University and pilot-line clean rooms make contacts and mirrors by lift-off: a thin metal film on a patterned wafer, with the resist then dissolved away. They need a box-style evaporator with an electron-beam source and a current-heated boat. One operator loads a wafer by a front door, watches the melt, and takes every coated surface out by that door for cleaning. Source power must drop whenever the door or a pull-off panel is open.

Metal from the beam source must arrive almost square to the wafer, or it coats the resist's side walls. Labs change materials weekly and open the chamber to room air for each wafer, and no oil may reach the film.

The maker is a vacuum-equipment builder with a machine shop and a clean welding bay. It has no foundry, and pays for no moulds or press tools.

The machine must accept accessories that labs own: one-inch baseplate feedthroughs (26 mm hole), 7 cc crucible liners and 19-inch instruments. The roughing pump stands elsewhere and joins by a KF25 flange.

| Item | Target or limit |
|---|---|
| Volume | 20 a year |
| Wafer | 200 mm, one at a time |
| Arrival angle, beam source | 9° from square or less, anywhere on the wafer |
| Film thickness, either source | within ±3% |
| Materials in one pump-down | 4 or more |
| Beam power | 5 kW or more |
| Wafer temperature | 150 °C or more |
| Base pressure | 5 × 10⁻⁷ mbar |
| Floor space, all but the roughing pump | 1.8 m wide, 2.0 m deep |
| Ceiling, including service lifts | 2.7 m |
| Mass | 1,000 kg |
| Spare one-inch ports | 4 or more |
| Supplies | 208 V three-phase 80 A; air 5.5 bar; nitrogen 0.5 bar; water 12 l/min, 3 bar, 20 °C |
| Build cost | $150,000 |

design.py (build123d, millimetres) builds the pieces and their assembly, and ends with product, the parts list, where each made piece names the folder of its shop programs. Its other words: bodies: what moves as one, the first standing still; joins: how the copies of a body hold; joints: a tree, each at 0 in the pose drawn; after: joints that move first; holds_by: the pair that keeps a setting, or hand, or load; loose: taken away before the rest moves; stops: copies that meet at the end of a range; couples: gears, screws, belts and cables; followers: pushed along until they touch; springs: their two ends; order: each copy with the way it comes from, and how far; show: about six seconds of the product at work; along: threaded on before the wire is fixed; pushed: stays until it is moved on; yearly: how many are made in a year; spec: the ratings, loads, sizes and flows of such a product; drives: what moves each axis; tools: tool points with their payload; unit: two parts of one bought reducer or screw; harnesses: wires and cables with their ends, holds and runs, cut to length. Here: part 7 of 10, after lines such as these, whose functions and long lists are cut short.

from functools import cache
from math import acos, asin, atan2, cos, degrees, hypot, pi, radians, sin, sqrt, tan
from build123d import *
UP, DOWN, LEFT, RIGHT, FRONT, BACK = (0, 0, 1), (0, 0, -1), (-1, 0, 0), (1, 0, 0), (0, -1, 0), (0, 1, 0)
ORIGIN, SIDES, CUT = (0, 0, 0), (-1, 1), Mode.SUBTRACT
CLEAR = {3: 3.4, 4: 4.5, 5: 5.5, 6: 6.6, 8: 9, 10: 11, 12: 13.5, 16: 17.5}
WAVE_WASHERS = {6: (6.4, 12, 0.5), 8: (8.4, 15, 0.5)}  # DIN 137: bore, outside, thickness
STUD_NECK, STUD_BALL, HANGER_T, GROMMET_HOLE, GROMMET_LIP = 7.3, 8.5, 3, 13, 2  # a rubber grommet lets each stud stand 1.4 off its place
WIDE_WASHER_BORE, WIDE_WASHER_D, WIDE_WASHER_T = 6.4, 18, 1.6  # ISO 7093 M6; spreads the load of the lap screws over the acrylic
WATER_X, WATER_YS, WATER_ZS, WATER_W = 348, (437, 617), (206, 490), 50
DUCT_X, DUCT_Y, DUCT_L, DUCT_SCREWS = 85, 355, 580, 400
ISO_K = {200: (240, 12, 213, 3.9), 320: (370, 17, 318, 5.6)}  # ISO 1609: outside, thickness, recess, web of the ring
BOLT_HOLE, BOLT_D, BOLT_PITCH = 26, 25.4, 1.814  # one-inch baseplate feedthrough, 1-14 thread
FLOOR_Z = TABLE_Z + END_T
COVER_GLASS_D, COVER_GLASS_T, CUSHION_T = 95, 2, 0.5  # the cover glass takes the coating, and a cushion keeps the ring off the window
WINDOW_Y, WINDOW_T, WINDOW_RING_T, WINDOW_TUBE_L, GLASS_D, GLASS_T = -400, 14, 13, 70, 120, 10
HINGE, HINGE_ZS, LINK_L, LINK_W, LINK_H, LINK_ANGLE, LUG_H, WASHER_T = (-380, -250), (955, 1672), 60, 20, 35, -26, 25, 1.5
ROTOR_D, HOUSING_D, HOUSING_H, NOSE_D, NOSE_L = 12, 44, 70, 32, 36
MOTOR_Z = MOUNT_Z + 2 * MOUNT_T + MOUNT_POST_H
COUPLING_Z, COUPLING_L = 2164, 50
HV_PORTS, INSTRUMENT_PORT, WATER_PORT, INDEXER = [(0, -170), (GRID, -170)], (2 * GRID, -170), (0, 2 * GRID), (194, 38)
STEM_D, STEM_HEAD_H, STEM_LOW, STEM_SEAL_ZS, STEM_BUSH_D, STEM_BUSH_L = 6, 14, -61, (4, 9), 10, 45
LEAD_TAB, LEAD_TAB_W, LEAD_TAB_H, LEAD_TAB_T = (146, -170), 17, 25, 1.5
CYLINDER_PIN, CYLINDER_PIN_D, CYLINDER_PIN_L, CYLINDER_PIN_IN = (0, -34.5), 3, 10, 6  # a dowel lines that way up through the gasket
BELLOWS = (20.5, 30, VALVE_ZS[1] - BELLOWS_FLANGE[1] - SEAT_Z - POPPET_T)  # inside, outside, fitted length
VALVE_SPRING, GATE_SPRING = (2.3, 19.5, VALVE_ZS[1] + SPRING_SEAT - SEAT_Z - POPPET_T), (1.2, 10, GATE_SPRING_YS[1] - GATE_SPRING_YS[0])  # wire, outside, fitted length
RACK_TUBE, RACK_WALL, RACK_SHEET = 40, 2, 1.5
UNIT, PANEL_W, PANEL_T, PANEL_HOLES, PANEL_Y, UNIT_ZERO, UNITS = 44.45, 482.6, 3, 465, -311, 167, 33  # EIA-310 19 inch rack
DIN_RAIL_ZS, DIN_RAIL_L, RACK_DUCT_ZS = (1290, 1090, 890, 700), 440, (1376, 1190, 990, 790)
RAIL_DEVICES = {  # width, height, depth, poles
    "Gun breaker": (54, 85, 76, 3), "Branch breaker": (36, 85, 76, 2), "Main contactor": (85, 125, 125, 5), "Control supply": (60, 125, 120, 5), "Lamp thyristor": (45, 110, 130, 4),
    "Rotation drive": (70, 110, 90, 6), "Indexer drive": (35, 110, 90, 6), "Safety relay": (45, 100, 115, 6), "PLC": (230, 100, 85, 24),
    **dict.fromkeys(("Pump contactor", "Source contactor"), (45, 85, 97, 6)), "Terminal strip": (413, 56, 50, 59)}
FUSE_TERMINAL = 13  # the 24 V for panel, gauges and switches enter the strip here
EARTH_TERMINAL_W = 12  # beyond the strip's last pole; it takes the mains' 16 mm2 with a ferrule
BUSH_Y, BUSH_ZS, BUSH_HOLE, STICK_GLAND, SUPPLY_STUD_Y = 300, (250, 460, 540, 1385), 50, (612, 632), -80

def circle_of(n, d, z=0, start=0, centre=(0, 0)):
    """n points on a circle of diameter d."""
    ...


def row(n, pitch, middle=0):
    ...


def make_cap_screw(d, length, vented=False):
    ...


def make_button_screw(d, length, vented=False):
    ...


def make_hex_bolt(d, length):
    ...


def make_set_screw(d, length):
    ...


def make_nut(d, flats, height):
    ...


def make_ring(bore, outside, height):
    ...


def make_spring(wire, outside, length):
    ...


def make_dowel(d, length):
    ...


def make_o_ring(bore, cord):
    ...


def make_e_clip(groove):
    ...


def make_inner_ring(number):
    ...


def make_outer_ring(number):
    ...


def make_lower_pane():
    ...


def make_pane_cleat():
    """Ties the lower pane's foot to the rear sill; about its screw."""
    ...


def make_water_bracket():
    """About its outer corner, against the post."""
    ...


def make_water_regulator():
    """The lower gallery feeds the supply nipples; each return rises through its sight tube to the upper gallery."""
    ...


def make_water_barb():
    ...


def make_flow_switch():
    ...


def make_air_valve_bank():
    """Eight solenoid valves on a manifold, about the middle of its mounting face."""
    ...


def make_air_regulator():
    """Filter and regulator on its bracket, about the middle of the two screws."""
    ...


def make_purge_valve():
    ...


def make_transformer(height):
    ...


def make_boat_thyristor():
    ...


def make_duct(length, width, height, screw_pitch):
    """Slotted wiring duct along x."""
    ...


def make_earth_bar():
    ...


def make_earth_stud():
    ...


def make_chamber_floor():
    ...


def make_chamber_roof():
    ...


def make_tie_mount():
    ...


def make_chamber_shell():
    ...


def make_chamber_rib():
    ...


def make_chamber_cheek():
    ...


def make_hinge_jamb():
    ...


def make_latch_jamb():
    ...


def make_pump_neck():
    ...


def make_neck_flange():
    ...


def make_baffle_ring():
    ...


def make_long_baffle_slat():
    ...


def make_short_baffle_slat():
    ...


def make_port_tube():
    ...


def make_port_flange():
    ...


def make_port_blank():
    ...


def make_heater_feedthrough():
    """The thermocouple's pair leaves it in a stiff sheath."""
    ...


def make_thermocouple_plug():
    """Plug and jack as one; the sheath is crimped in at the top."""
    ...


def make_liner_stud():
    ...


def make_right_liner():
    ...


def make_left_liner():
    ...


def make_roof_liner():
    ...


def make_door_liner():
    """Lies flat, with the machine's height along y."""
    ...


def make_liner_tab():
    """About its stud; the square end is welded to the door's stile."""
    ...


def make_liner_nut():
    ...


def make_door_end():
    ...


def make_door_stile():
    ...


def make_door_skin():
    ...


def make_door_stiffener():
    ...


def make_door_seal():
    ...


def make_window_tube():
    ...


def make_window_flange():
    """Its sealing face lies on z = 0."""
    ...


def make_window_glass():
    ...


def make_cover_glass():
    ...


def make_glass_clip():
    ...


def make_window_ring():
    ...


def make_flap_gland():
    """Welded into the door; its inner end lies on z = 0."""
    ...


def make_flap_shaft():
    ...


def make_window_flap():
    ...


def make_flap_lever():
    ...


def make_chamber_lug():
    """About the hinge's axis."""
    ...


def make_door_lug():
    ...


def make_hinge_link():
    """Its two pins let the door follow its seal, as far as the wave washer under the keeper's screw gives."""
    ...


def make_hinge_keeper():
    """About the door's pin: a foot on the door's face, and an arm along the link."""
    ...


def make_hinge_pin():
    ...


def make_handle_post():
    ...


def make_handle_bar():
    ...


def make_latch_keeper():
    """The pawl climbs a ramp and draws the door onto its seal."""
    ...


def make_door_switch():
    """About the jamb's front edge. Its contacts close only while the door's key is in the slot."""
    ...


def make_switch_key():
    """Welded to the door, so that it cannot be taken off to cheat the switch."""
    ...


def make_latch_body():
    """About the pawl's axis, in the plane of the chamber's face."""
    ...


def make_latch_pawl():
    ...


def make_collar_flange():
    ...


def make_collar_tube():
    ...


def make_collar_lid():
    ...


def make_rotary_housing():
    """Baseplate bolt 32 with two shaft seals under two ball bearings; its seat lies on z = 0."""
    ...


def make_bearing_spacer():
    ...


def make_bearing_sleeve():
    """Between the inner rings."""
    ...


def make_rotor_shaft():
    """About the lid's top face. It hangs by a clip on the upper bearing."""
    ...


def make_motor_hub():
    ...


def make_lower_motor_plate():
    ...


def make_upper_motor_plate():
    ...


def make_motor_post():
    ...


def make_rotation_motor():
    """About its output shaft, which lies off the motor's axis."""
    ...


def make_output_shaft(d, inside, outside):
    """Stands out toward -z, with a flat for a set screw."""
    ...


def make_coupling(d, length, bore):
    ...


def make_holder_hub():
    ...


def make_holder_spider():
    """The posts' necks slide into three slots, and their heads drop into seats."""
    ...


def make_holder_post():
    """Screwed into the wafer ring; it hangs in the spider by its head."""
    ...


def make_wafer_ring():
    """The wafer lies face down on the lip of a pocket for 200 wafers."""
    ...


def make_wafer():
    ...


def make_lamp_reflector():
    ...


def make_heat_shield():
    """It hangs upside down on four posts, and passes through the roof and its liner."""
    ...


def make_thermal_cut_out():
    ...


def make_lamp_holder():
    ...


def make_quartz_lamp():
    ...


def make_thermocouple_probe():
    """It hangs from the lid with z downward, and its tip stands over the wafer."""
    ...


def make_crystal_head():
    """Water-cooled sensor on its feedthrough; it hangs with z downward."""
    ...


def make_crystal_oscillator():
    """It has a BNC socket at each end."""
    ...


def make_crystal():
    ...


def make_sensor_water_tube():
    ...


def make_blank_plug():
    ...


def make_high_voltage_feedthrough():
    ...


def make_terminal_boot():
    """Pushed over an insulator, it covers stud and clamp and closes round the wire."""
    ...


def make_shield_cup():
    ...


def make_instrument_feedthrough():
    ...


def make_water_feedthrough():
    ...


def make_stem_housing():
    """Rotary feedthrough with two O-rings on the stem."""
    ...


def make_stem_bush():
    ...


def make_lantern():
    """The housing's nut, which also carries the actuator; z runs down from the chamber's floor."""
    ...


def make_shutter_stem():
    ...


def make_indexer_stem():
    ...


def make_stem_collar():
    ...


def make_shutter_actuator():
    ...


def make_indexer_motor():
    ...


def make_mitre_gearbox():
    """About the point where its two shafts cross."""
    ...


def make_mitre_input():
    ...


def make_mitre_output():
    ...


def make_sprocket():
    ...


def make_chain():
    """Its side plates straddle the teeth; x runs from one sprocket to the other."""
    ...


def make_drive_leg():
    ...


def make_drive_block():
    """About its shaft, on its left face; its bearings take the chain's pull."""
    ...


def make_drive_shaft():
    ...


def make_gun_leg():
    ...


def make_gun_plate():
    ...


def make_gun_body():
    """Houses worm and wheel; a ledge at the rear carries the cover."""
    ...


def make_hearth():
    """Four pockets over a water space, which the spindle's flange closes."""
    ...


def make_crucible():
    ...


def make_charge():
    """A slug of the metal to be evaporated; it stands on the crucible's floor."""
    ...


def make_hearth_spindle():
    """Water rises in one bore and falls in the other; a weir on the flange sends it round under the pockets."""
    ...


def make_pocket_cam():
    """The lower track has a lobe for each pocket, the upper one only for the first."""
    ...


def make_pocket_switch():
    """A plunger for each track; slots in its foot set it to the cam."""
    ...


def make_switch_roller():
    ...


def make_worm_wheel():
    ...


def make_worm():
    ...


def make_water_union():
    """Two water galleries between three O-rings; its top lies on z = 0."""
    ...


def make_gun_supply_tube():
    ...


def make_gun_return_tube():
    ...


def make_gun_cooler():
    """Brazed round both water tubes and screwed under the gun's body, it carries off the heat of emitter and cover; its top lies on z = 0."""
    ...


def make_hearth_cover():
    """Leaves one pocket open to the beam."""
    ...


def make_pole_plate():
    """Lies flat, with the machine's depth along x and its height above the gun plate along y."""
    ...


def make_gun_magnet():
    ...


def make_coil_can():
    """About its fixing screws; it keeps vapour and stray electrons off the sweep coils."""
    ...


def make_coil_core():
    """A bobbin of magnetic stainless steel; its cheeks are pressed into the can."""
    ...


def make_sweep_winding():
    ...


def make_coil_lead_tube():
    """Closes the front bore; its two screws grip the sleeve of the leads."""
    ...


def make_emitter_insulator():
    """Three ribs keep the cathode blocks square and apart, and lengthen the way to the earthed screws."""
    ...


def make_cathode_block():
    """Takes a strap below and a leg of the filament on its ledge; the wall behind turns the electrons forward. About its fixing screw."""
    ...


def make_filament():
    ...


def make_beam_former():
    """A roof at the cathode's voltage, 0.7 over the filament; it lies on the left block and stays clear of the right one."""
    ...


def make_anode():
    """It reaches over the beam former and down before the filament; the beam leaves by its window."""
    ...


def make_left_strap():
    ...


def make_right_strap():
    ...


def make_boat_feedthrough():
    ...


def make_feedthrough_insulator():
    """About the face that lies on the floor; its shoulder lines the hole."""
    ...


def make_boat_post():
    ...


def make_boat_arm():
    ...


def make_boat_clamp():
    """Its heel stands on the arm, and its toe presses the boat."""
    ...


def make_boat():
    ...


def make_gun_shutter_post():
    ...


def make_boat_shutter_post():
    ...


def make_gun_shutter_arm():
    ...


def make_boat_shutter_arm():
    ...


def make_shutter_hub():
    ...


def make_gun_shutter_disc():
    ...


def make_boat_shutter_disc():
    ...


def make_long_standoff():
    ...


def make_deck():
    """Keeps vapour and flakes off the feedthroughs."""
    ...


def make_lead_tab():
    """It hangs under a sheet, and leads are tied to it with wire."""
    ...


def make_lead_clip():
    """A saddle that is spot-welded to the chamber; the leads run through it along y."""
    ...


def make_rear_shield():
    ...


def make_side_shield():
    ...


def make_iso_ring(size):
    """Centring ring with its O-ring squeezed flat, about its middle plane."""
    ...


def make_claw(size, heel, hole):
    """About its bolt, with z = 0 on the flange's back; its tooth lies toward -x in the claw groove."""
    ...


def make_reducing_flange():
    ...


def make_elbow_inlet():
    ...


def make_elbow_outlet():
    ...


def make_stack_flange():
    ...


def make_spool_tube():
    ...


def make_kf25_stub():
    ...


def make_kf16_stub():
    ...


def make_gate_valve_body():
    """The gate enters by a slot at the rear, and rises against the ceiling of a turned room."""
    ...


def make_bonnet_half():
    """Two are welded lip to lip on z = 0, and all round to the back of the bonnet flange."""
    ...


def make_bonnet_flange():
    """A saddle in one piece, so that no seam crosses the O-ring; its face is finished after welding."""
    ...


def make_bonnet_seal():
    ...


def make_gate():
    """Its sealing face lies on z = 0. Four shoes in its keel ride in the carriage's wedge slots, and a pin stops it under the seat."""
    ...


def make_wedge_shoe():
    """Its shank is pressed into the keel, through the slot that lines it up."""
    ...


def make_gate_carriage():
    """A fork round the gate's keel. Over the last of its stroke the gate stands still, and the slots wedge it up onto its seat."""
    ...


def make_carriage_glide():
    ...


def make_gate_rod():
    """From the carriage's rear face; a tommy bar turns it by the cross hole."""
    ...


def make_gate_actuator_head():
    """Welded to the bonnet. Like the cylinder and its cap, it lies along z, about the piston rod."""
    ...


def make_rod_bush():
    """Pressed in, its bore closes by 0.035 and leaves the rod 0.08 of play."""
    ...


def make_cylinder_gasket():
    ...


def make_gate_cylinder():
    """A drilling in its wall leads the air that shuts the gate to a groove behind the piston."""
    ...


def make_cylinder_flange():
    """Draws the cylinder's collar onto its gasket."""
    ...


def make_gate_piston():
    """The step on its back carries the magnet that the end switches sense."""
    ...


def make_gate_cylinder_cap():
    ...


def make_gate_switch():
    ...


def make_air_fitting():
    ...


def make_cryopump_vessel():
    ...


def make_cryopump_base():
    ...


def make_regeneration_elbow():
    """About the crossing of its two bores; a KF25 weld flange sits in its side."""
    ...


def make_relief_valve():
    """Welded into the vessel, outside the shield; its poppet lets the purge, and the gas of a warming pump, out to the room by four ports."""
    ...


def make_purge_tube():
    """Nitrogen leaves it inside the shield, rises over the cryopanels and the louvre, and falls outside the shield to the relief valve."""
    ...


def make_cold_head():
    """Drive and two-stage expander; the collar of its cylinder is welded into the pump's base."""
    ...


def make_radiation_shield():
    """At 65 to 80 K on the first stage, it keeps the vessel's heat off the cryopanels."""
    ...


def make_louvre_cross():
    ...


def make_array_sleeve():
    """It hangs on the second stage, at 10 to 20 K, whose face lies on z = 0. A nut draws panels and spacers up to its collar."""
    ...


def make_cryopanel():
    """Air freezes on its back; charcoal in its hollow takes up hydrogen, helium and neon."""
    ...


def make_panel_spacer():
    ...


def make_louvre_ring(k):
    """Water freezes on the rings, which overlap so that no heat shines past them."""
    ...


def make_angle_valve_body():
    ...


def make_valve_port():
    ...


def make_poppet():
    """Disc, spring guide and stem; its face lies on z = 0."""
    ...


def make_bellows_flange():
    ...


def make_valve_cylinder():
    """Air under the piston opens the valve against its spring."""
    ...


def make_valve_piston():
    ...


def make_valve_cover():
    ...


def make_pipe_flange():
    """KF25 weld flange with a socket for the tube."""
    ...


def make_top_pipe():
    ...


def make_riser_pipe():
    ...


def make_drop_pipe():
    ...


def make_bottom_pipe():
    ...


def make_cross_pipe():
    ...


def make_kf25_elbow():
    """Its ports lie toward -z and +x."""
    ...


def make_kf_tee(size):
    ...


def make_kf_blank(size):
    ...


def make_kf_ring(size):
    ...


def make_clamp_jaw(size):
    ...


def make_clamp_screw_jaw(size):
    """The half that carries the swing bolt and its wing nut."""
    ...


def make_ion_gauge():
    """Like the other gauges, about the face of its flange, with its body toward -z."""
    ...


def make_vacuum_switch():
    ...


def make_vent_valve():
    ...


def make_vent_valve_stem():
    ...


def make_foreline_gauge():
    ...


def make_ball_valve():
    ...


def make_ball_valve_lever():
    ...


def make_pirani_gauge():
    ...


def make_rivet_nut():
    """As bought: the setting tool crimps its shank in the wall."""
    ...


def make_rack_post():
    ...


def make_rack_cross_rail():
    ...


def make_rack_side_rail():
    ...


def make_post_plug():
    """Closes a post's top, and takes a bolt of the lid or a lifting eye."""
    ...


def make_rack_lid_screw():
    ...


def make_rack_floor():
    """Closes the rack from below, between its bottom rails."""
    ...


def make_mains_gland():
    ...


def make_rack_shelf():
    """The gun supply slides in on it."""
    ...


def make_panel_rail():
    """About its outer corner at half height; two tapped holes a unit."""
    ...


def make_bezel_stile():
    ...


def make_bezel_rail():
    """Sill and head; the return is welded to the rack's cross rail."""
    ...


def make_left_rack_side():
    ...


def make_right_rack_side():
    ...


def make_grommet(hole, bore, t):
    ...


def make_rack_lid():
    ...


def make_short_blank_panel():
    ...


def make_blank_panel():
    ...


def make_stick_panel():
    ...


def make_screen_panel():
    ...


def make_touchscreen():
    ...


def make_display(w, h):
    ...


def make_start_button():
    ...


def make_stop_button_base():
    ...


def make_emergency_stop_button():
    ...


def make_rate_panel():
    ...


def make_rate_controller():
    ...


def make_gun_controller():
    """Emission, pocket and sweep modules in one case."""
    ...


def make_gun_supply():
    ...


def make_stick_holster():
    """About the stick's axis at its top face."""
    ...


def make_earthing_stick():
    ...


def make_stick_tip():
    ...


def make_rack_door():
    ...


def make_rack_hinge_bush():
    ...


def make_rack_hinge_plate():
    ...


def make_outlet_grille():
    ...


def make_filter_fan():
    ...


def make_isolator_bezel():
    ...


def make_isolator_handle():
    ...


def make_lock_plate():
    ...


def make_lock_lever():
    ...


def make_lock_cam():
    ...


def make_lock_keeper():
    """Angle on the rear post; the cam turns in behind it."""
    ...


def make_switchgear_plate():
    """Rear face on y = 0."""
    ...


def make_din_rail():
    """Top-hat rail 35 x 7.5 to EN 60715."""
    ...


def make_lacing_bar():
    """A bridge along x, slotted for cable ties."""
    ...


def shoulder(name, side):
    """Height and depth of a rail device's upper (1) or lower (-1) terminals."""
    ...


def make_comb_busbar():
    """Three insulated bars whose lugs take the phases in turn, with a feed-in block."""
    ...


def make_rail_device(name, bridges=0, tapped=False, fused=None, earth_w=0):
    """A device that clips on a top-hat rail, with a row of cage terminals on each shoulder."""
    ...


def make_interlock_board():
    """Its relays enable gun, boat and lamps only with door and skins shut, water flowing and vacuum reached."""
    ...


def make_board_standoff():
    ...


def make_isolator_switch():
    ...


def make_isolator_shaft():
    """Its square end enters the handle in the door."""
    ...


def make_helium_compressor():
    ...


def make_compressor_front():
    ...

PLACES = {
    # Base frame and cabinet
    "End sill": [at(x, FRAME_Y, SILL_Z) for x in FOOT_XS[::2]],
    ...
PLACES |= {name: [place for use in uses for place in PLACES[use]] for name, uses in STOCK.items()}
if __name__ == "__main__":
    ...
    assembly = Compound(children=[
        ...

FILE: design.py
        *[place * make_lower_pane() for place in PLACES["Lower pane"]],  # Lower pane
        *[place * make_pane_cleat() for place in PLACES["Pane cleat"]],  # Pane cleat
        *[place * make_water_bracket() for place in PLACES["Water bracket"]],  # Water bracket
        *[place * make_water_regulator() for place in PLACES["Water regulator"]],  # Water regulator
        *[place * make_ring(18, 24, WATER_ZS[1] - WATER_ZS[0] - 160) for place in PLACES["Sight tube"]],  # Sight tube
        *[place * make_water_barb() for place in PLACES["Water barb"]],  # Water barb
        *[place * make_flow_switch() for place in PLACES["Flow switch"]],  # Flow switch
        *[place * make_air_valve_bank() for place in PLACES["Air valve bank"]],  # Air valve bank
        *[place * make_air_regulator() for place in PLACES["Air regulator"]],  # Air regulator
        *[place * make_purge_valve() for place in PLACES["Purge valve"]],  # Purge valve
        *[place * make_transformer(190) for place in PLACES["Boat transformer"]],  # Boat transformer
        *[place * make_transformer(230) for place in PLACES["Filament transformer"]],  # Filament transformer
        *[place * make_boat_thyristor() for place in PLACES["Boat thyristor"]],  # Boat thyristor
        *[place * make_duct(DUCT_L, 60, 100, DUCT_SCREWS) for place in PLACES["Cabinet duct"]],  # Cabinet duct
        *[place * make_earth_bar() for place in PLACES["Earth bar"]],  # Earth bar
        *[place * make_earth_stud() for place in PLACES["Earth stud"]],  # Earth stud
        *[place * make_chamber_floor() for place in PLACES["Chamber floor"]],  # Chamber floor
        *[place * make_chamber_roof() for place in PLACES["Chamber roof"]],  # Chamber roof
        *[place * make_tie_mount() for place in PLACES["Tie mount"]],  # Tie mount
        *[place * make_chamber_shell() for place in PLACES["Chamber shell"]],  # Chamber shell
        *[place * make_chamber_rib() for place in PLACES["Chamber rib"]],  # Chamber rib
        *[place * make_chamber_cheek() for place in PLACES["Chamber cheek"]],  # Chamber cheek
        *[place * make_hinge_jamb() for place in PLACES["Hinge jamb"]],  # Hinge jamb
        *[place * make_latch_jamb() for place in PLACES["Latch jamb"]],  # Latch jamb
        *[place * make_pump_neck() for place in PLACES["Pump neck"]],  # Pump neck
        *[place * make_neck_flange() for place in PLACES["Neck flange"]],  # Neck flange
        *[place * make_baffle_ring() for place in PLACES["Baffle ring"]],  # Baffle ring
        *[place * make_long_baffle_slat() for place in PLACES["Long baffle slat"]],  # Long baffle slat
        *[place * make_short_baffle_slat() for place in PLACES["Short baffle slat"]],  # Short baffle slat
        *[place * make_port_tube() for place in PLACES["Port tube"]],  # Port tube
        *[place * make_port_flange() for place in PLACES["Port flange"]],  # Port flange
        *[place * make_port_blank() for place in PLACES["Port blank"]],  # Port blank
        *[place * make_heater_feedthrough() for place in PLACES["Heater feedthrough"]],  # Heater feedthrough
        *[place * make_thermocouple_plug() for place in PLACES["Thermocouple plug"]],  # Thermocouple plug
        *[place * make_ring(37, 48.15, 2) for place in PLACES["Port gasket"]],  # Port gasket
        *[place * make_hex_bolt(6, 35) for place in PLACES["Port bolt"]],  # Port bolt
        *[place * make_liner_stud() for place in PLACES["Liner stud"]],  # Liner stud
        *[place * make_right_liner() for place in PLACES["Right liner"]],  # Right liner
        *[place * make_left_liner() for place in PLACES["Left liner"]],  # Left liner
        *[place * make_roof_liner() for place in PLACES["Roof liner"]],  # Roof liner
        *[place * make_liner_nut() for place in PLACES["Liner nut"]],  # Liner nut
        *[place * make_door_end() for place in PLACES["Door end"]],  # Door end
        *[place * make_door_stile() for place in PLACES["Door stile"]],  # Door stile
        *[place * make_door_skin() for place in PLACES["Door skin"]],  # Door skin
        *[place * make_door_stiffener() for place in PLACES["Door stiffener"]],  # Door stiffener
        *[place * make_liner_tab() for place in PLACES["Liner tab"]],  # Liner tab
        *[place * make_door_liner() for place in PLACES["Door liner"]],  # Door liner
        *[place * make_door_seal() for place in PLACES["Door seal"]],  # Door seal
        *[place * make_window_tube() for place in PLACES["Window tube"]],  # Window tube
        *[place * make_window_flange() for place in PLACES["Window flange"]],  # Window flange
        *[place * make_o_ring(105, 3.5) for place in PLACES["Window seal"]],  # Window seal
        *[place * make_cover_glass() for place in PLACES["Cover glass"]],  # Cover glass
        *[place * make_glass_clip() for place in PLACES["Glass clip"]],  # Glass clip
        *[place * make_window_glass() for place in PLACES["Window glass"]],  # Window glass
        *[place * make_ring(COVER_GLASS_D, GLASS_D, CUSHION_T) for place in PLACES["Window cushion"]],  # Window cushion
        *[place * make_window_ring() for place in PLACES["Window ring"]],  # Window ring
        *[place * make_flap_gland() for place in PLACES["Flap gland"]],  # Flap gland
        *[place * make_flap_shaft() for place in PLACES["Flap shaft"]],  # Flap shaft
        *[place * make_window_flap() for place in PLACES["Window flap"]],  # Window flap
        *[place * make_e_clip(5) for place in PLACES["Flap clip"]],  # Flap clip
        *[place * make_ring(*WAVE_WASHERS[6]) for place in PLACES["Flap washer"]],  # Flap washer
        *[place * make_flap_lever() for place in PLACES["Flap lever"]],  # Flap lever
        *[place * make_chamber_lug() for place in PLACES["Chamber lug"]],  # Chamber lug
        *[place * make_door_lug() for place in PLACES["Door lug"]],  # Door lug
        *[place * make_hinge_link() for place in PLACES["Hinge link"]],  # Hinge link
        *[place * make_hinge_keeper() for place in PLACES["Hinge keeper"]],  # Hinge keeper
        *[place * make_button_screw(8, 25) for place in PLACES["Button screw M8x25"]],  # Button screw M8x25
        *[place * make_ring(*WAVE_WASHERS[8]) for place in PLACES["Keeper washer"]],  # Keeper washer
        *[place * make_hinge_pin() for place in PLACES["Hinge pin"]],  # Hinge pin
        *[place * make_ring(10.2, 18, WASHER_T) for place in PLACES["Hinge washer"]],  # Hinge washer
        *[place * make_handle_post() for place in PLACES["Handle post"]],  # Handle post
        *[place * make_handle_bar() for place in PLACES["Handle bar"]],  # Handle bar
        *[place * make_latch_keeper() for place in PLACES["Latch keeper"]],  # Latch keeper
        *[place * make_latch_body() for place in PLACES["Latch body"]],  # Latch body
        *[place * make_latch_pawl() for place in PLACES["Latch pawl"]],  # Latch pawl
        *[place * make_door_switch() for place in PLACES["Door switch"]],  # Door switch
        *[place * make_switch_key() for place in PLACES["Switch key"]],  # Switch key
        *[place * make_collar_flange() for place in PLACES["Collar flange"]],  # Collar flange
        *[place * make_o_ring(325, 5) for place in PLACES["Collar seal"]],  # Collar seal
        *[place * make_collar_tube() for place in PLACES["Collar tube"]],  # Collar tube
        *[place * make_collar_lid() for place in PLACES["Collar lid"]],  # Collar lid
        *[place * make_rotary_housing() for place in PLACES["Rotary housing"]],  # Rotary housing
        *[place * make_o_ring(11.7, 2) for place in PLACES["Rotor seal"]],  # Rotor seal
        *[place * make_outer_ring(6001) for place in PLACES["Rotor bearing outer"]],  # Rotor bearing outer
        *[place * make_inner_ring(6001) for place in PLACES["Rotor bearing inner"]],  # Rotor bearing inner
        *[place * make_bearing_spacer() for place in PLACES["Bearing spacer"]],  # Bearing spacer
        *[place * make_bearing_sleeve() for place in PLACES["Bearing sleeve"]],  # Bearing sleeve
        *[place * make_rotor_shaft() for place in PLACES["Rotor shaft"]],  # Rotor shaft
        *[place * make_motor_hub() for place in PLACES["Motor hub"]],  # Motor hub
        *[place * make_lower_motor_plate() for place in PLACES["Lower motor plate"]],  # Lower motor plate
        *[place * make_upper_motor_plate() for place in PLACES["Upper motor plate"]],  # Upper motor plate
        *[place * make_motor_post() for place in PLACES["Motor post"]],  # Motor post
        *[place * make_rotation_motor() for place in PLACES["Rotation motor"]],  # Rotation motor
        *[place * make_output_shaft(ROTOR_D, 20, MOTOR_Z - COUPLING_Z - 3) for place in PLACES["Rotation motor shaft"]],  # Rotation motor shaft
        *[place * make_coupling(30, COUPLING_L, ROTOR_D) for place in PLACES["Jaw coupling"]],  # Jaw coupling
        *[place * make_holder_hub() for place in PLACES["Holder hub"]],  # Holder hub
        *[place * make_holder_spider() for place in PLACES["Holder spider"]],  # Holder spider
        *[place * make_holder_post() for place in PLACES["Holder post"]],  # Holder post
        *[place * make_wafer_ring() for place in PLACES["Wafer ring"]],  # Wafer ring
        *[place * make_wafer() for place in PLACES["Wafer"]],  # Wafer
        *[place * make_lamp_reflector() for place in PLACES["Lamp reflector"]],  # Lamp reflector
        *[place * make_lamp_holder() for place in PLACES["Lamp holder"]],  # Lamp holder
        *[place * make_quartz_lamp() for place in PLACES["Quartz lamp"]],  # Quartz lamp
        *[place * make_thermocouple_probe() for place in PLACES["Thermocouple probe"]],  # Thermocouple probe
        *[place * make_heat_shield() for place in PLACES["Heat shield"]],  # Heat shield
        *[place * make_thermal_cut_out() for place in PLACES["Thermal cut-out"]],  # Thermal cut-out
        *[place * make_crystal_head() for place in PLACES["Crystal head"]],  # Crystal head
        *[place * make_crystal() for place in PLACES["Crystal"]],  # Crystal
        *[place * make_crystal_oscillator() for place in PLACES["Crystal oscillator"]],  # Crystal oscillator
        *[place * make_sensor_water_tube() for place in PLACES["Sensor water tube"]],  # Sensor water tube
        *[place * make_blank_plug() for place in PLACES["Blank plug"]],  # Blank plug
        *[place * make_high_voltage_feedthrough() for place in PLACES["High voltage feedthrough"]],  # High voltage feedthrough
        *[place * make_terminal_boot() for place in PLACES["Terminal boot"]],  # Terminal boot
        *[place * make_shield_cup() for place in PLACES["Shield cup"]],  # Shield cup
        *[place * make_instrument_feedthrough() for place in PLACES["Instrument feedthrough"]],  # Instrument feedthrough
        *[place * make_water_feedthrough() for place in PLACES["Water feedthrough"]],  # Water feedthrough
        *[place * make_stem_housing() for place in PLACES["Stem housing"]],  # Stem housing
        *[place * make_stem_bush() for place in PLACES["Stem bush"]],  # Stem bush
        *[place * make_lantern() for place in PLACES["Lantern"]],  # Lantern
        *[place * make_shutter_stem() for place in PLACES["Shutter stem"]],  # Shutter stem
        *[place * make_indexer_stem() for place in PLACES["Indexer stem"]],  # Indexer stem
        *[place * make_stem_collar() for place in PLACES["Stem collar"]],  # Stem collar

        *[place * make_coupling(18, 28, STEM_D) for place in PLACES["Beam coupling"]],  # Beam coupling
        *[place * make_shutter_actuator() for place in PLACES["Shutter actuator"]],  # Shutter actuator
        *[place * make_output_shaft(STEM_D, 20, 26) for place in PLACES["Actuator shaft"]],  # Actuator shaft
        *[place * make_indexer_motor() for place in PLACES["Indexer motor"]],  # Indexer motor
        *[place * make_output_shaft(STEM_D, 20, 26) for place in PLACES["Indexer motor shaft"]],  # Indexer motor shaft
        *[place * make_mitre_gearbox() for place in PLACES["Mitre gearbox"]],  # Mitre gearbox
        *[place * make_mitre_input() for place in PLACES["Mitre input"]],  # Mitre input
        *[place * make_mitre_output() for place in PLACES["Mitre output"]],  # Mitre output
        *[place * make_sprocket() for place in PLACES["Sprocket"]],  # Sprocket
        *[place * make_chain() for place in PLACES["Chain"]],  # Chain
        *[place * make_drive_leg() for place in PLACES["Drive leg"]],  # Drive leg
        *[place * make_drive_block() for place in PLACES["Drive block"]],  # Drive block
        *[place * make_drive_shaft() for place in PLACES["Drive shaft"]],  # Drive shaft
        *[place * make_gun_leg() for place in PLACES["Gun leg"]],  # Gun leg
        *[place * make_gun_plate() for place in PLACES["Gun plate"]],  # Gun plate
        *[place * make_gun_body() for place in PLACES["Gun body"]],  # Gun body
        *[place * make_hearth() for place in PLACES["Hearth"]],  # Hearth
        *[place * make_crucible() for place in PLACES["Crucible"]],  # Crucible
        *[place * make_charge() for place in PLACES["Charge"]],  # Charge
        *[place * make_hearth_spindle() for place in PLACES["Hearth spindle"]],  # Hearth spindle
        *[place * make_outer_ring(6803) for place in PLACES["Hearth bearing outer"]],  # Hearth bearing outer
        *[place * make_inner_ring(6803) for place in PLACES["Hearth bearing inner"]],  # Hearth bearing inner
        *[place * make_worm_wheel() for place in PLACES["Worm wheel"]],  # Worm wheel
        *[place * make_pocket_cam() for place in PLACES["Pocket cam"]],  # Pocket cam
        *[place * make_pocket_switch() for place in PLACES["Pocket switch"]],  # Pocket switch
        *[place * make_switch_roller() for place in PLACES["Switch roller"]],  # Switch roller
        *[place * make_worm() for place in PLACES["Worm"]],  # Worm
        *[place * make_water_union() for place in PLACES["Water union"]],  # Water union
        *[place * make_gun_supply_tube() for place in PLACES["Gun supply tube"]],  # Gun supply tube
        *[place * make_gun_return_tube() for place in PLACES["Gun return tube"]],  # Gun return tube
        *[place * make_gun_cooler() for place in PLACES["Gun cooler"]],  # Gun cooler
        *[place * make_hearth_cover() for place in PLACES["Hearth cover"]],  # Hearth cover
        *[place * make_pole_plate() for place in PLACES["Pole plate"]],  # Pole plate
        *[place * make_gun_magnet() for place in PLACES["Gun magnet"]],  # Gun magnet
        *[place * make_coil_can() for place in PLACES["Coil can"]],  # Coil can
        *[place * make_coil_core() for place in PLACES["Coil core"]],  # Coil core
        *[place * make_sweep_winding() for place in PLACES["Sweep winding"]],  # Sweep winding
        *[place * make_coil_lead_tube() for place in PLACES["Coil lead tube"]],  # Coil lead tube
        *[place * make_emitter_insulator() for place in PLACES["Emitter insulator"]],  # Emitter insulator
        *[place * make_cathode_block() for place in PLACES["Cathode block"]],  # Cathode block
        *[place * make_filament() for place in PLACES["Filament"]],  # Filament
        *[place * make_beam_former() for place in PLACES["Beam former"]],  # Beam former
        *[place * make_anode() for place in PLACES["Anode"]],  # Anode
        *[place * make_left_strap() for place in PLACES["Left strap"]],  # Left strap
        *[place * make_right_strap() for place in PLACES["Right strap"]],  # Right strap
        *[place * make_boat_feedthrough() for place in PLACES["Boat feedthrough"]],  # Boat feedthrough
        *[place * make_feedthrough_insulator() for place in PLACES["Feedthrough insulator"]],  # Feedthrough insulator
        *[place * make_boat_post() for place in PLACES["Boat post"]],  # Boat post
        *[place * make_boat_arm() for place in PLACES["Boat arm"]],  # Boat arm
        *[place * make_boat_clamp() for place in PLACES["Boat clamp"]],  # Boat clamp
        *[place * make_boat() for place in PLACES["Boat"]],  # Boat
        *[place * make_gun_shutter_post() for place in PLACES["Gun shutter post"]],  # Gun shutter post
        *[place * make_boat_shutter_post() for place in PLACES["Boat shutter post"]],  # Boat shutter post
        *[place * make_gun_shutter_arm() for place in PLACES["Gun shutter arm"]],  # Gun shutter arm
        *[place * make_boat_shutter_arm() for place in PLACES["Boat shutter arm"]],  # Boat shutter arm
        *[place * make_shutter_hub() for place in PLACES["Shutter hub"]],  # Shutter hub
        *[place * make_gun_shutter_disc() for place in PLACES["Gun shutter disc"]],  # Gun shutter disc
        *[place * make_boat_shutter_disc() for place in PLACES["Boat shutter disc"]],  # Boat shutter disc
        *[place * make_long_standoff() for place in PLACES["Long standoff"]],  # Long standoff
        *[place * make_deck() for place in PLACES["Deck"]],  # Deck
        *[place * make_lead_tab() for place in PLACES["Lead tab"]],  # Lead tab
        *[place * make_lead_clip() for place in PLACES["Lead clip"]],  # Lead clip
        *[place * make_rear_shield() for place in PLACES["Rear shield"]],  # Rear shield
        *[place * make_side_shield() for place in PLACES["Side shield"]],  # Side shield
        *[place * make_iso_ring(320) for place in PLACES["Neck ring"]],  # Neck ring
        *[place * make_iso_ring(200) for place in PLACES["Stack ring"]],  # Stack ring
        *[place * make_claw(320, 18, CLEAR[12]) for place in PLACES["Neck claw"]],  # Neck claw
        *[place * make_claw(320, 18, 12) for place in PLACES["Neck claw nut"]],  # Neck claw nut
        *[place * make_hex_bolt(12, 55) for place in PLACES["Neck claw bolt"]],  # Neck claw bolt
        *[place * make_claw(200, ISO_K[200][1] + ISO_K[200][3], CLEAR[10]) for place in PLACES["Gate claw"]],  # Gate claw
        *[place * make_hex_bolt(10, 35) for place in PLACES["Gate claw bolt"]],  # Gate claw bolt
        *[place * make_claw(200, 13, CLEAR[10]) for place in PLACES["Pump claw"]],  # Pump claw
        *[place * make_claw(200, 13, 10) for place in PLACES["Pump claw nut"]],  # Pump claw nut
        *[place * make_hex_bolt(10, 45) for place in PLACES["Pump claw bolt"]],  # Pump claw bolt
        *[place * make_reducing_flange() for place in PLACES["Reducing flange"]],  # Reducing flange
        *[place * make_elbow_inlet() for place in PLACES["Elbow inlet"]],  # Elbow inlet
        *[place * make_elbow_outlet() for place in PLACES["Elbow outlet"]],  # Elbow outlet
        *[place * make_stack_flange() for place in PLACES["Stack flange"]],  # Stack flange
        *[place * make_spool_tube() for place in PLACES["Spool tube"]],  # Spool tube
        *[place * make_kf25_stub() for place in PLACES["KF25 stub"]],  # KF25 stub
        *[place * make_kf16_stub() for place in PLACES["KF16 stub"]],  # KF16 stub
        *[place * make_gate_valve_body() for place in PLACES["Gate valve body"]],  # Gate valve body
        *[place * make_bonnet_half() for place in PLACES["Bonnet half"]],  # Bonnet half
        *[place * make_bonnet_flange() for place in PLACES["Bonnet flange"]],  # Bonnet flange
        *[place * make_bonnet_seal() for place in PLACES["Bonnet seal"]],  # Bonnet seal
        *[place * make_gate() for place in PLACES["Gate"]],  # Gate
        *[place * make_o_ring(207, 3.5) for place in PLACES["Gate seal"]],  # Gate seal
        *[place * make_wedge_shoe() for place in PLACES["Wedge shoe"]],  # Wedge shoe
        *[place * make_gate_carriage() for place in PLACES["Gate carriage"]],  # Gate carriage
        *[place * make_carriage_glide() for place in PLACES["Carriage glide"]],  # Carriage glide
        *[place * make_spring(*GATE_SPRING) for place in PLACES["Gate spring"]],  # Gate spring
        *[place * make_gate_rod() for place in PLACES["Gate rod"]],  # Gate rod
        *[place * make_gate_actuator_head() for place in PLACES["Gate actuator head"]],  # Gate actuator head
        *[place * make_rod_bush() for place in PLACES["Rod bush"]],  # Rod bush
        *[place * make_cylinder_gasket() for place in PLACES["Cylinder gasket"]],  # Cylinder gasket
        *[place * make_dowel(CYLINDER_PIN_D, CYLINDER_PIN_L) for place in PLACES["Cylinder pin"]],  # Cylinder pin
        *[place * make_gate_cylinder() for place in PLACES["Gate cylinder"]],  # Gate cylinder
        *[place * make_cylinder_flange() for place in PLACES["Cylinder flange"]],  # Cylinder flange
        *[place * make_gate_piston() for place in PLACES["Gate piston"]],  # Gate piston
        *[place * make_o_ring(54.5, 3) for place in PLACES["Piston seal"]],  # Piston seal
        *[place * make_ring(40, 56, 2.5) for place in PLACES["Piston magnet"]],  # Piston magnet
        *[place * make_gate_cylinder_cap() for place in PLACES["Gate cylinder cap"]],  # Gate cylinder cap
        *[place * make_gate_switch() for place in PLACES["Gate switch"]],  # Gate switch
        *[place * make_air_fitting() for place in PLACES["Air fitting"]],  # Air fitting
        *[place * make_cryopump_vessel() for place in PLACES["Cryopump vessel"]],  # Cryopump vessel
        *[place * make_cryopump_base() for place in PLACES["Cryopump base"]],  # Cryopump base
        *[place * make_regeneration_elbow() for place in PLACES["Regeneration elbow"]],  # Regeneration elbow
        *[place * make_relief_valve() for place in PLACES["Relief valve"]],  # Relief valve
        *[place * make_purge_tube() for place in PLACES["Purge tube"]],  # Purge tube
        *[place * make_cold_head() for place in PLACES["Cold head"]],  # Cold head
        *[place * make_radiation_shield() for place in PLACES["Radiation shield"]],  # Radiation shield
        *[place * make_array_sleeve() for place in PLACES["Array sleeve"]],  # Array sleeve
        *[place * make_cryopanel() for place in PLACES["Cryopanel"]],  # Cryopanel
        *[place * make_panel_spacer() for place in PLACES["Panel spacer"]],  # Panel spacer
        *[place * make_ring(50, 86, 2) for place in PLACES["Charcoal pad"]],  # Charcoal pad
        *[place * make_louvre_cross() for place in PLACES["Louvre cross"]],  # Louvre cross
        *[place * make_louvre_ring(0) for place in PLACES["First louvre ring"]],  # First louvre ring
        *[place * make_louvre_ring(1) for place in PLACES["Second louvre ring"]],  # Second louvre ring
        *[place * make_louvre_ring(2) for place in PLACES["Third louvre ring"]],  # Third louvre ring
        *[place * make_louvre_ring(3) for place in PLACES["Fourth louvre ring"]],  # Fourth louvre ring
        *[place * make_angle_valve_body() for place in PLACES["Angle valve body"]],  # Angle valve body
        *[place * make_valve_port() for place in PLACES["Valve port"]],  # Valve port
        *[place * make_poppet() for place in PLACES["Poppet"]],  # Poppet
        *[place * make_o_ring(24, 2) for place in PLACES["Poppet seal"]],  # Poppet seal
        *[place * make_ring(*BELLOWS) for place in PLACES["Valve bellows"]],  # Valve bellows
        *[place * make_bellows_flange() for place in PLACES["Bellows flange"]],  # Bellows flange
        *[place * make_spring(*VALVE_SPRING) for place in PLACES["Valve spring"]],  # Valve spring
        *[place * make_valve_cylinder() for place in PLACES["Valve cylinder"]],  # Valve cylinder
        *[place * make_valve_piston() for place in PLACES["Valve piston"]],  # Valve piston
        *[place * make_valve_cover() for place in PLACES["Valve cover"]],  # Valve cover
        *[place * make_pipe_flange() for place in PLACES["Pipe flange"]],  # Pipe flange
        *[place * make_top_pipe() for place in PLACES["Top pipe"]],  # Top pipe
        *[place * make_riser_pipe() for place in PLACES["Riser pipe"]],  # Riser pipe
        *[place * make_drop_pipe() for place in PLACES["Drop pipe"]],  # Drop pipe
        *[place * make_bottom_pipe() for place in PLACES["Bottom pipe"]],  # Bottom pipe
        *[place * make_cross_pipe() for place in PLACES["Cross pipe"]],  # Cross pipe
        *[place * make_kf25_elbow() for place in PLACES["KF25 elbow"]],  # KF25 elbow
        *[place * make_kf_tee(25) for place in PLACES["KF25 tee"]],  # KF25 tee
        *[place * make_kf_tee(16) for place in PLACES["KF16 tee"]],  # KF16 tee
        *[place * make_kf_blank(25) for place in PLACES["KF25 blank"]],  # KF25 blank
        *[place * make_kf_blank(16) for place in PLACES["KF16 blank"]],  # KF16 blank
        *[place * make_kf_ring(25) for place in PLACES["KF25 ring"]],  # KF25 ring
        *[place * make_kf_ring(16) for place in PLACES["KF16 ring"]],  # KF16 ring
        *[place * make_clamp_screw_jaw(25) for place in PLACES["KF25 clamp"]],  # KF25 clamp
        *[place * make_clamp_jaw(25) for place in PLACES["KF25 clamp jaw"]],  # KF25 clamp jaw
        *[place * make_clamp_screw_jaw(16) for place in PLACES["KF16 clamp"]],  # KF16 clamp
        *[place * make_clamp_jaw(16) for place in PLACES["KF16 clamp jaw"]],  # KF16 clamp jaw
        *[place * make_ion_gauge() for place in PLACES["Ion gauge"]],  # Ion gauge
        *[place * make_vacuum_switch() for place in PLACES["Vacuum switch"]],  # Vacuum switch
        *[place * make_vent_valve() for place in PLACES["Vent valve"]],  # Vent valve
        *[place * make_vent_valve_stem() for place in PLACES["Vent valve stem"]],  # Vent valve stem
        *[place * make_foreline_gauge() for place in PLACES["Foreline gauge"]],  # Foreline gauge
        *[place * make_ball_valve() for place in PLACES["Ball valve"]],  # Ball valve
        *[place * make_ball_valve_lever() for place in PLACES["Ball valve lever"]],  # Ball valve lever
        *[place * make_pirani_gauge() for place in PLACES["Pirani gauge"]],  # Pirani gauge
        *[place * make_rack_post() for place in PLACES["Rack post"]],  # Rack post
        *[place * make_rack_cross_rail() for place in PLACES["Rack cross rail"]],  # Rack cross rail
        *[place * make_rack_side_rail() for place in PLACES["Rack side rail"]],  # Rack side rail
        *[place * make_rivet_nut() for place in PLACES["Rivet nut"]],  # Rivet nut
        *[place * make_post_plug() for place in PLACES["Post plug"]],  # Post plug
        *[place * make_rack_floor() for place in PLACES["Rack floor"]],  # Rack floor
        *[place * make_mains_gland() for place in PLACES["Mains gland"]],  # Mains gland
        *[place * make_rack_shelf() for place in PLACES["Rack shelf"]],  # Rack shelf
        *[place * make_panel_rail() for place in PLACES["Panel rail"]],  # Panel rail
        *[place * make_bezel_stile() for place in PLACES["Bezel stile"]],  # Bezel stile
        *[place * make_bezel_rail() for place in PLACES["Bezel rail"]],  # Bezel rail
        *[place * make_left_rack_side() for place in PLACES["Left rack side"]],  # Left rack side
        *[place * make_right_rack_side() for place in PLACES["Right rack side"]],  # Right rack side
        *[place * make_grommet(BUSH_HOLE, 42, RACK_SHEET) for place in PLACES["Rack grommet"]],  # Rack grommet
        *[place * make_rack_lid() for place in PLACES["Rack lid"]],  # Rack lid
        *[place * make_rack_lid_screw() for place in PLACES["Rack lid screw"]],  # Rack lid screw
        *[place * make_short_blank_panel() for place in PLACES["Short blank panel"]],  # Short blank panel
        *[place * make_grommet(GROMMET_HOLE, STUD_NECK, PANEL_T) for place in PLACES["Grommet 13"]],  # Grommet 13
        *[place * make_blank_panel() for place in PLACES["Blank panel"]],  # Blank panel
        *[place * make_stick_panel() for place in PLACES["Stick panel"]],  # Stick panel
        *[place * make_screen_panel() for place in PLACES["Screen panel"]],  # Screen panel
        *[place * make_touchscreen() for place in PLACES["Touchscreen"]],  # Touchscreen
        *[place * make_display(118, 92) for place in PLACES["Touchscreen glass"]],  # Touchscreen glass
        *[place * make_start_button() for place in PLACES["Start button"]],  # Start button
        *[place * make_stop_button_base() for place in PLACES["Stop button base"]],  # Stop button base
        *[place * make_emergency_stop_button() for place in PLACES["Emergency stop button"]],  # Emergency stop button
        *[place * make_nut(22, 27, 6) for place in PLACES["Button nut"]],  # Button nut
        *[place * make_rate_panel() for place in PLACES["Rate panel"]],  # Rate panel
        *[place * make_rate_controller() for place in PLACES["Rate controller"]],  # Rate controller
        *[place * make_display(132, 42) for place in PLACES["Rate display"]],  # Rate display
        *[place * make_gun_controller() for place in PLACES["Gun controller"]],  # Gun controller
        *[place * make_gun_supply() for place in PLACES["Gun supply"]],  # Gun supply
        *[place * make_stick_holster() for place in PLACES["Stick holster"]],  # Stick holster
        *[place * make_earthing_stick() for place in PLACES["Earthing stick"]],  # Earthing stick
        *[place * make_ring(30, 94, 5) for place in PLACES["Stick guard"]],  # Stick guard
        *[place * make_stick_tip() for place in PLACES["Stick tip"]],  # Stick tip
        *[place * make_rack_door() for place in PLACES["Rack door"]],  # Rack door
        *[place * make_rack_hinge_bush() for place in PLACES["Rack hinge bush"]],  # Rack hinge bush
        *[place * make_rack_hinge_plate() for place in PLACES["Rack hinge plate"]],  # Rack hinge plate
        *[place * make_outlet_grille() for place in PLACES["Outlet grille"]],  # Outlet grille
        *[place * make_filter_fan() for place in PLACES["Filter fan"]],  # Filter fan
        *[place * make_isolator_bezel() for place in PLACES["Isolator bezel"]],  # Isolator bezel
        *[place * make_isolator_handle() for place in PLACES["Isolator handle"]],  # Isolator handle
        *[place * make_lock_plate() for place in PLACES["Lock plate"]],  # Lock plate
        *[place * make_lock_lever() for place in PLACES["Lock lever"]],  # Lock lever
        *[place * make_lock_cam() for place in PLACES["Lock cam"]],  # Lock cam
        *[place * make_lock_keeper() for place in PLACES["Lock keeper"]],  # Lock keeper
        *[place * make_switchgear_plate() for place in PLACES["Switchgear plate"]],  # Switchgear plate
        *[place * make_din_rail() for place in PLACES["DIN rail"]],  # DIN rail
        *[place * make_duct(DIN_RAIL_L, 40, 60, DIN_RAIL_L - 20) for place in PLACES["Rack duct"]],  # Rack duct
        *[place * make_lacing_bar() for place in PLACES["Lacing bar"]],  # Lacing bar
        *[place * make_rail_device("Gun breaker", tapped=True) for place in PLACES["Gun breaker"]],  # Gun breaker
        *[place * make_rail_device("Branch breaker", tapped=True) for place in PLACES["Branch breaker"]],  # Branch breaker
        *[place * make_comb_busbar() for place in PLACES["Comb busbar"]],  # Comb busbar
        *[place * make_rail_device("Main contactor") for place in PLACES["Main contactor"]],  # Main contactor
        *[place * make_rail_device("Control supply") for place in PLACES["Control supply"]],  # Control supply
        *[place * make_rail_device("Lamp thyristor") for place in PLACES["Lamp thyristor"]],  # Lamp thyristor
        *[place * make_rail_device("Rotation drive") for place in PLACES["Rotation drive"]],  # Rotation drive
        *[place * make_rail_device("Indexer drive") for place in PLACES["Indexer drive"]],  # Indexer drive
        *[place * make_rail_device("Safety relay") for place in PLACES["Safety relay"]],  # Safety relay
        *[place * make_rail_device("PLC") for place in PLACES["PLC"]],  # PLC
        *[place * make_rail_device("Source contactor") for place in PLACES["Power contactor"]],  # Power contactor
        *[place * make_rail_device("Terminal strip", bridges=2, fused=FUSE_TERMINAL, earth_w=EARTH_TERMINAL_W) for place in PLACES["Terminal strip"]],  # Terminal strip
        *[place * make_interlock_board() for place in PLACES["Interlock board"]],  # Interlock board
        *[place * make_board_standoff() for place in PLACES["Board standoff"]],  # Board standoff
        *[place * make_isolator_switch() for place in PLACES["Isolator switch"]],  # Isolator switch
        *[place * make_isolator_shaft() for place in PLACES["Isolator shaft"]],  # Isolator shaft
        *[place * make_helium_compressor() for place in PLACES["Helium compressor"]],  # Helium compressor
        *[place * make_compressor_front() for place in PLACES["Compressor front"]],  # Compressor front
        *[place * make_button_screw(3, 8) for place in PLACES["Button screw M3x8"]],  # Button screw M3x8
        *[place * make_button_screw(3, 12) for place in PLACES["Button screw M3x12"]],  # Button screw M3x12
        *[place * make_button_screw(4, 10) for place in PLACES["Button screw M4x10"]],  # Button screw M4x10
        *[place * make_button_screw(5, 10) for place in PLACES["Button screw M5x10"]],  # Button screw M5x10
        *[place * make_button_screw(6, 12) for place in PLACES["Button screw M6x12"]],  # Button screw M6x12
        *[place * make_cap_screw(4, 16) for place in PLACES["Cap screw M4x16"]],  # Cap screw M4x16
        *[place * make_cap_screw(4, 50) for place in PLACES["Cap screw M4x50"]],  # Cap screw M4x50
        *[place * make_cap_screw(5, 16) for place in PLACES["Cap screw M5x16"]],  # Cap screw M5x16
        *[place * make_cap_screw(6, 20) for place in PLACES["Cap screw M6x20"]],  # Cap screw M6x20
        *[place * make_cap_screw(8, 35) for place in PLACES["Cap screw M8x35"]],  # Cap screw M8x35
        *[place * make_dowel(8, 28) for place in PLACES["Dowel pin 8x28"]],  # Dowel pin 8x28
        *[place * make_e_clip(9) for place in PLACES["E-clip 9"]],  # E-clip 9
        *[place * make_nut(BOLT_D, 36, 10) for place in PLACES["Jam nut"]],  # Jam nut
        *[place * make_nut(6, 10, 5.2) for place in PLACES["Nut M6"]],  # Nut M6
        *[place * make_o_ring(5.8, 1.5) for place in PLACES["O-ring 5.8x1.5"]],  # O-ring 5.8x1.5
        *[place * make_o_ring(16.7, 2) for place in PLACES["O-ring 16.7x2"]],  # O-ring 16.7x2
        *[place * make_o_ring(29.5, 3) for place in PLACES["O-ring 29.5x3"]],  # O-ring 29.5x3
        *[place * make_o_ring(35.5, 2.5) for place in PLACES["O-ring 35.5x2.5"]],  # O-ring 35.5x2.5
        *[place * make_set_screw(4, 6) for place in PLACES["Set screw M4x6"]],  # Set screw M4x6
        *[place * make_nut(NOSE_D, 41, 10) for place in PLACES["Thin nut M32"]],  # Thin nut M32
        *[place * make_inner_ring(626) for place in PLACES["Vacuum bearing inner"]],  # Vacuum bearing inner
        *[place * make_outer_ring(626) for place in PLACES["Vacuum bearing outer"]],  # Vacuum bearing outer
        *[place * make_cap_screw(3, 20, vented=True) for place in PLACES["Vented screw M3x20"]],  # Vented screw M3x20
        *[place * make_button_screw(4, 12, vented=True) for place in PLACES["Vented screw M4x12"]],  # Vented screw M4x12
        *[place * make_ring(WIDE_WASHER_BORE, WIDE_WASHER_D, WIDE_WASHER_T) for place in PLACES["Wide washer M6"]],  # Wide washer M6
    ])


# ---------------------------------------------------------------- The product

WATER_UNIT = "four-way water flow regulator with sight tubes and flow switch"
LATCH_UNIT = "quarter-turn pawl latch with detent"
ROTATION_UNIT = "DC gear motor 90 V 30 W, 90:1, 20 rpm, 4.5 N m, with encoder"
LAMP_UNIT, SENSOR_UNIT = "quartz heating lamp 208 V 1000 W, R7s, in its holder", "water-cooled 6 MHz crystal sensor on a one-inch feedthrough"
ACTUATOR_UNIT = "pneumatic vane actuator, 45 degrees, 0.9 N m at 5.5 bar, with end switches and two meter-out flow control valves"
INDEXER_UNIT, MITRE_UNIT = "stepper gear motor 24 V 8 W, 5:1, 0.3 N m, with encoder", "mitre gearbox 1:1 for vacuum, hollow input 6"
VENT_UNIT, BALL_UNIT = "KF16 vent valve with air cylinder, bore 32, spring to shut", "ball valve with KF16 ends and PTFE seats"
POCKET_UNIT = "twin limit switch for high vacuum, two roller plungers, 24 V 1 A, with PTFE leads"
SCREEN_UNIT, STOP_UNIT = "touchscreen 5.7 inch, 24 V 10 W", "emergency stop 40, 24 V, two opening contacts"
RATE_UNIT, STICK_UNIT = "crystal rate controller, half rack, 208 V 20 W", "earthing stick 25 kV"
ISOLATOR_UNIT, LOCK_UNIT = "door-coupled pistol handle with detent", "swing handle with key lock and detent"
COMPRESSOR_UNIT = "air-cooled helium compressor 208 V 2 kW"
SWITCH_UNIT = "isolator, 3 poles, 208 V 80 A, with detent, door shaft and two tap-off terminals"
LAST_FITTING = "KF16 clamp-3"  # wiring and plumbing follow it, before the skins and the rack's door


def end(copy, by, spot, out, along=None, **more):
    """The end of a cable or hose; spot, out and the row of its pins are given on the piece."""
    name, k = copy.rsplit("-", 1)
    place = PLACES[name][int(k) - 1]
    point = lambda p, less=ORIGIN: [round(v, 3) for v in (place * Pos(*p)).position - Vector(less)]
    return {"on": numbered(name, int(k)), "by": by, "at": point(spot), "out": point(out, place.position), **({"row": point(along, place.position)} if along else {}), **more}


def terminals(name, first, count, side, k=1):
    """So many terminals on the upper (1) or lower (-1) shoulder of a rail device."""
    w, _, _, poles = RAIL_DEVICES[name]
    xs = row(poles, w / poles)[first - 1:first - 1 + count]
    return end(f"{name}-{k}", "ferrule", (sum(xs) / count, *shoulder(name, side)), UP, RIGHT, pitch=w / poles)


def strip(name, side=-1):
    before = list(STRIP)[:list(STRIP).index(name)]
    return terminals("Terminal strip", 1 + sum(len(STRIP[other]) for other in before), len(STRIP[name]), side)


def main_earth(side):
    return end("Terminal strip-1", "ferrule", ((RAIL_DEVICES["Terminal strip"][0] + EARTH_TERMINAL_W) / 2, *shoulder("Terminal strip", side)), UP, RIGHT, pitch=EARTH_TERMINAL_W)


def earth(k, out):
    return end(f"Earth stud-{k}", "ring M6", (0, 0, 0.8), out, UP)


def instrument_pins(*numbers):
    """So many of the eight pins that stand in the chamber."""
    tips = [circle_of(8, 14, FLOOR_Z + 54, centre=INSTRUMENT_PORT)[k - 1] for k in numbers]
    return {"on": "Instrument feedthrough-1", "by": "weld", "at": [sum(v) / len(tips) for v in zip(*tips)], "out": UP, "pins": {str(k): list(tip) for k, tip in enumerate(tips, 1)}}


def tie(copy, spot, along):
    return {"tie": copy, "at": list(spot), "along": along}


def taped(copy, spot, along):
    return {"by": "tape", "on": copy, "at": list(spot), "along": along}


def tie_on(copy, spot):
    """A tie at a spot of the piece; the bundle runs along the piece's x."""
    place = end(copy, "tie", spot, RIGHT)
    return tie(copy, place["at"], place["out"])


def on_mount(k, d):
    return tie_on(f"Tie mount-{k}", (11, 0, 7 + d / 2))


def on_tab(k, d):
    return tie_on(f"Lead tab-{k}", (0, 0, -LEAD_TAB_H - 1 - d / 2))
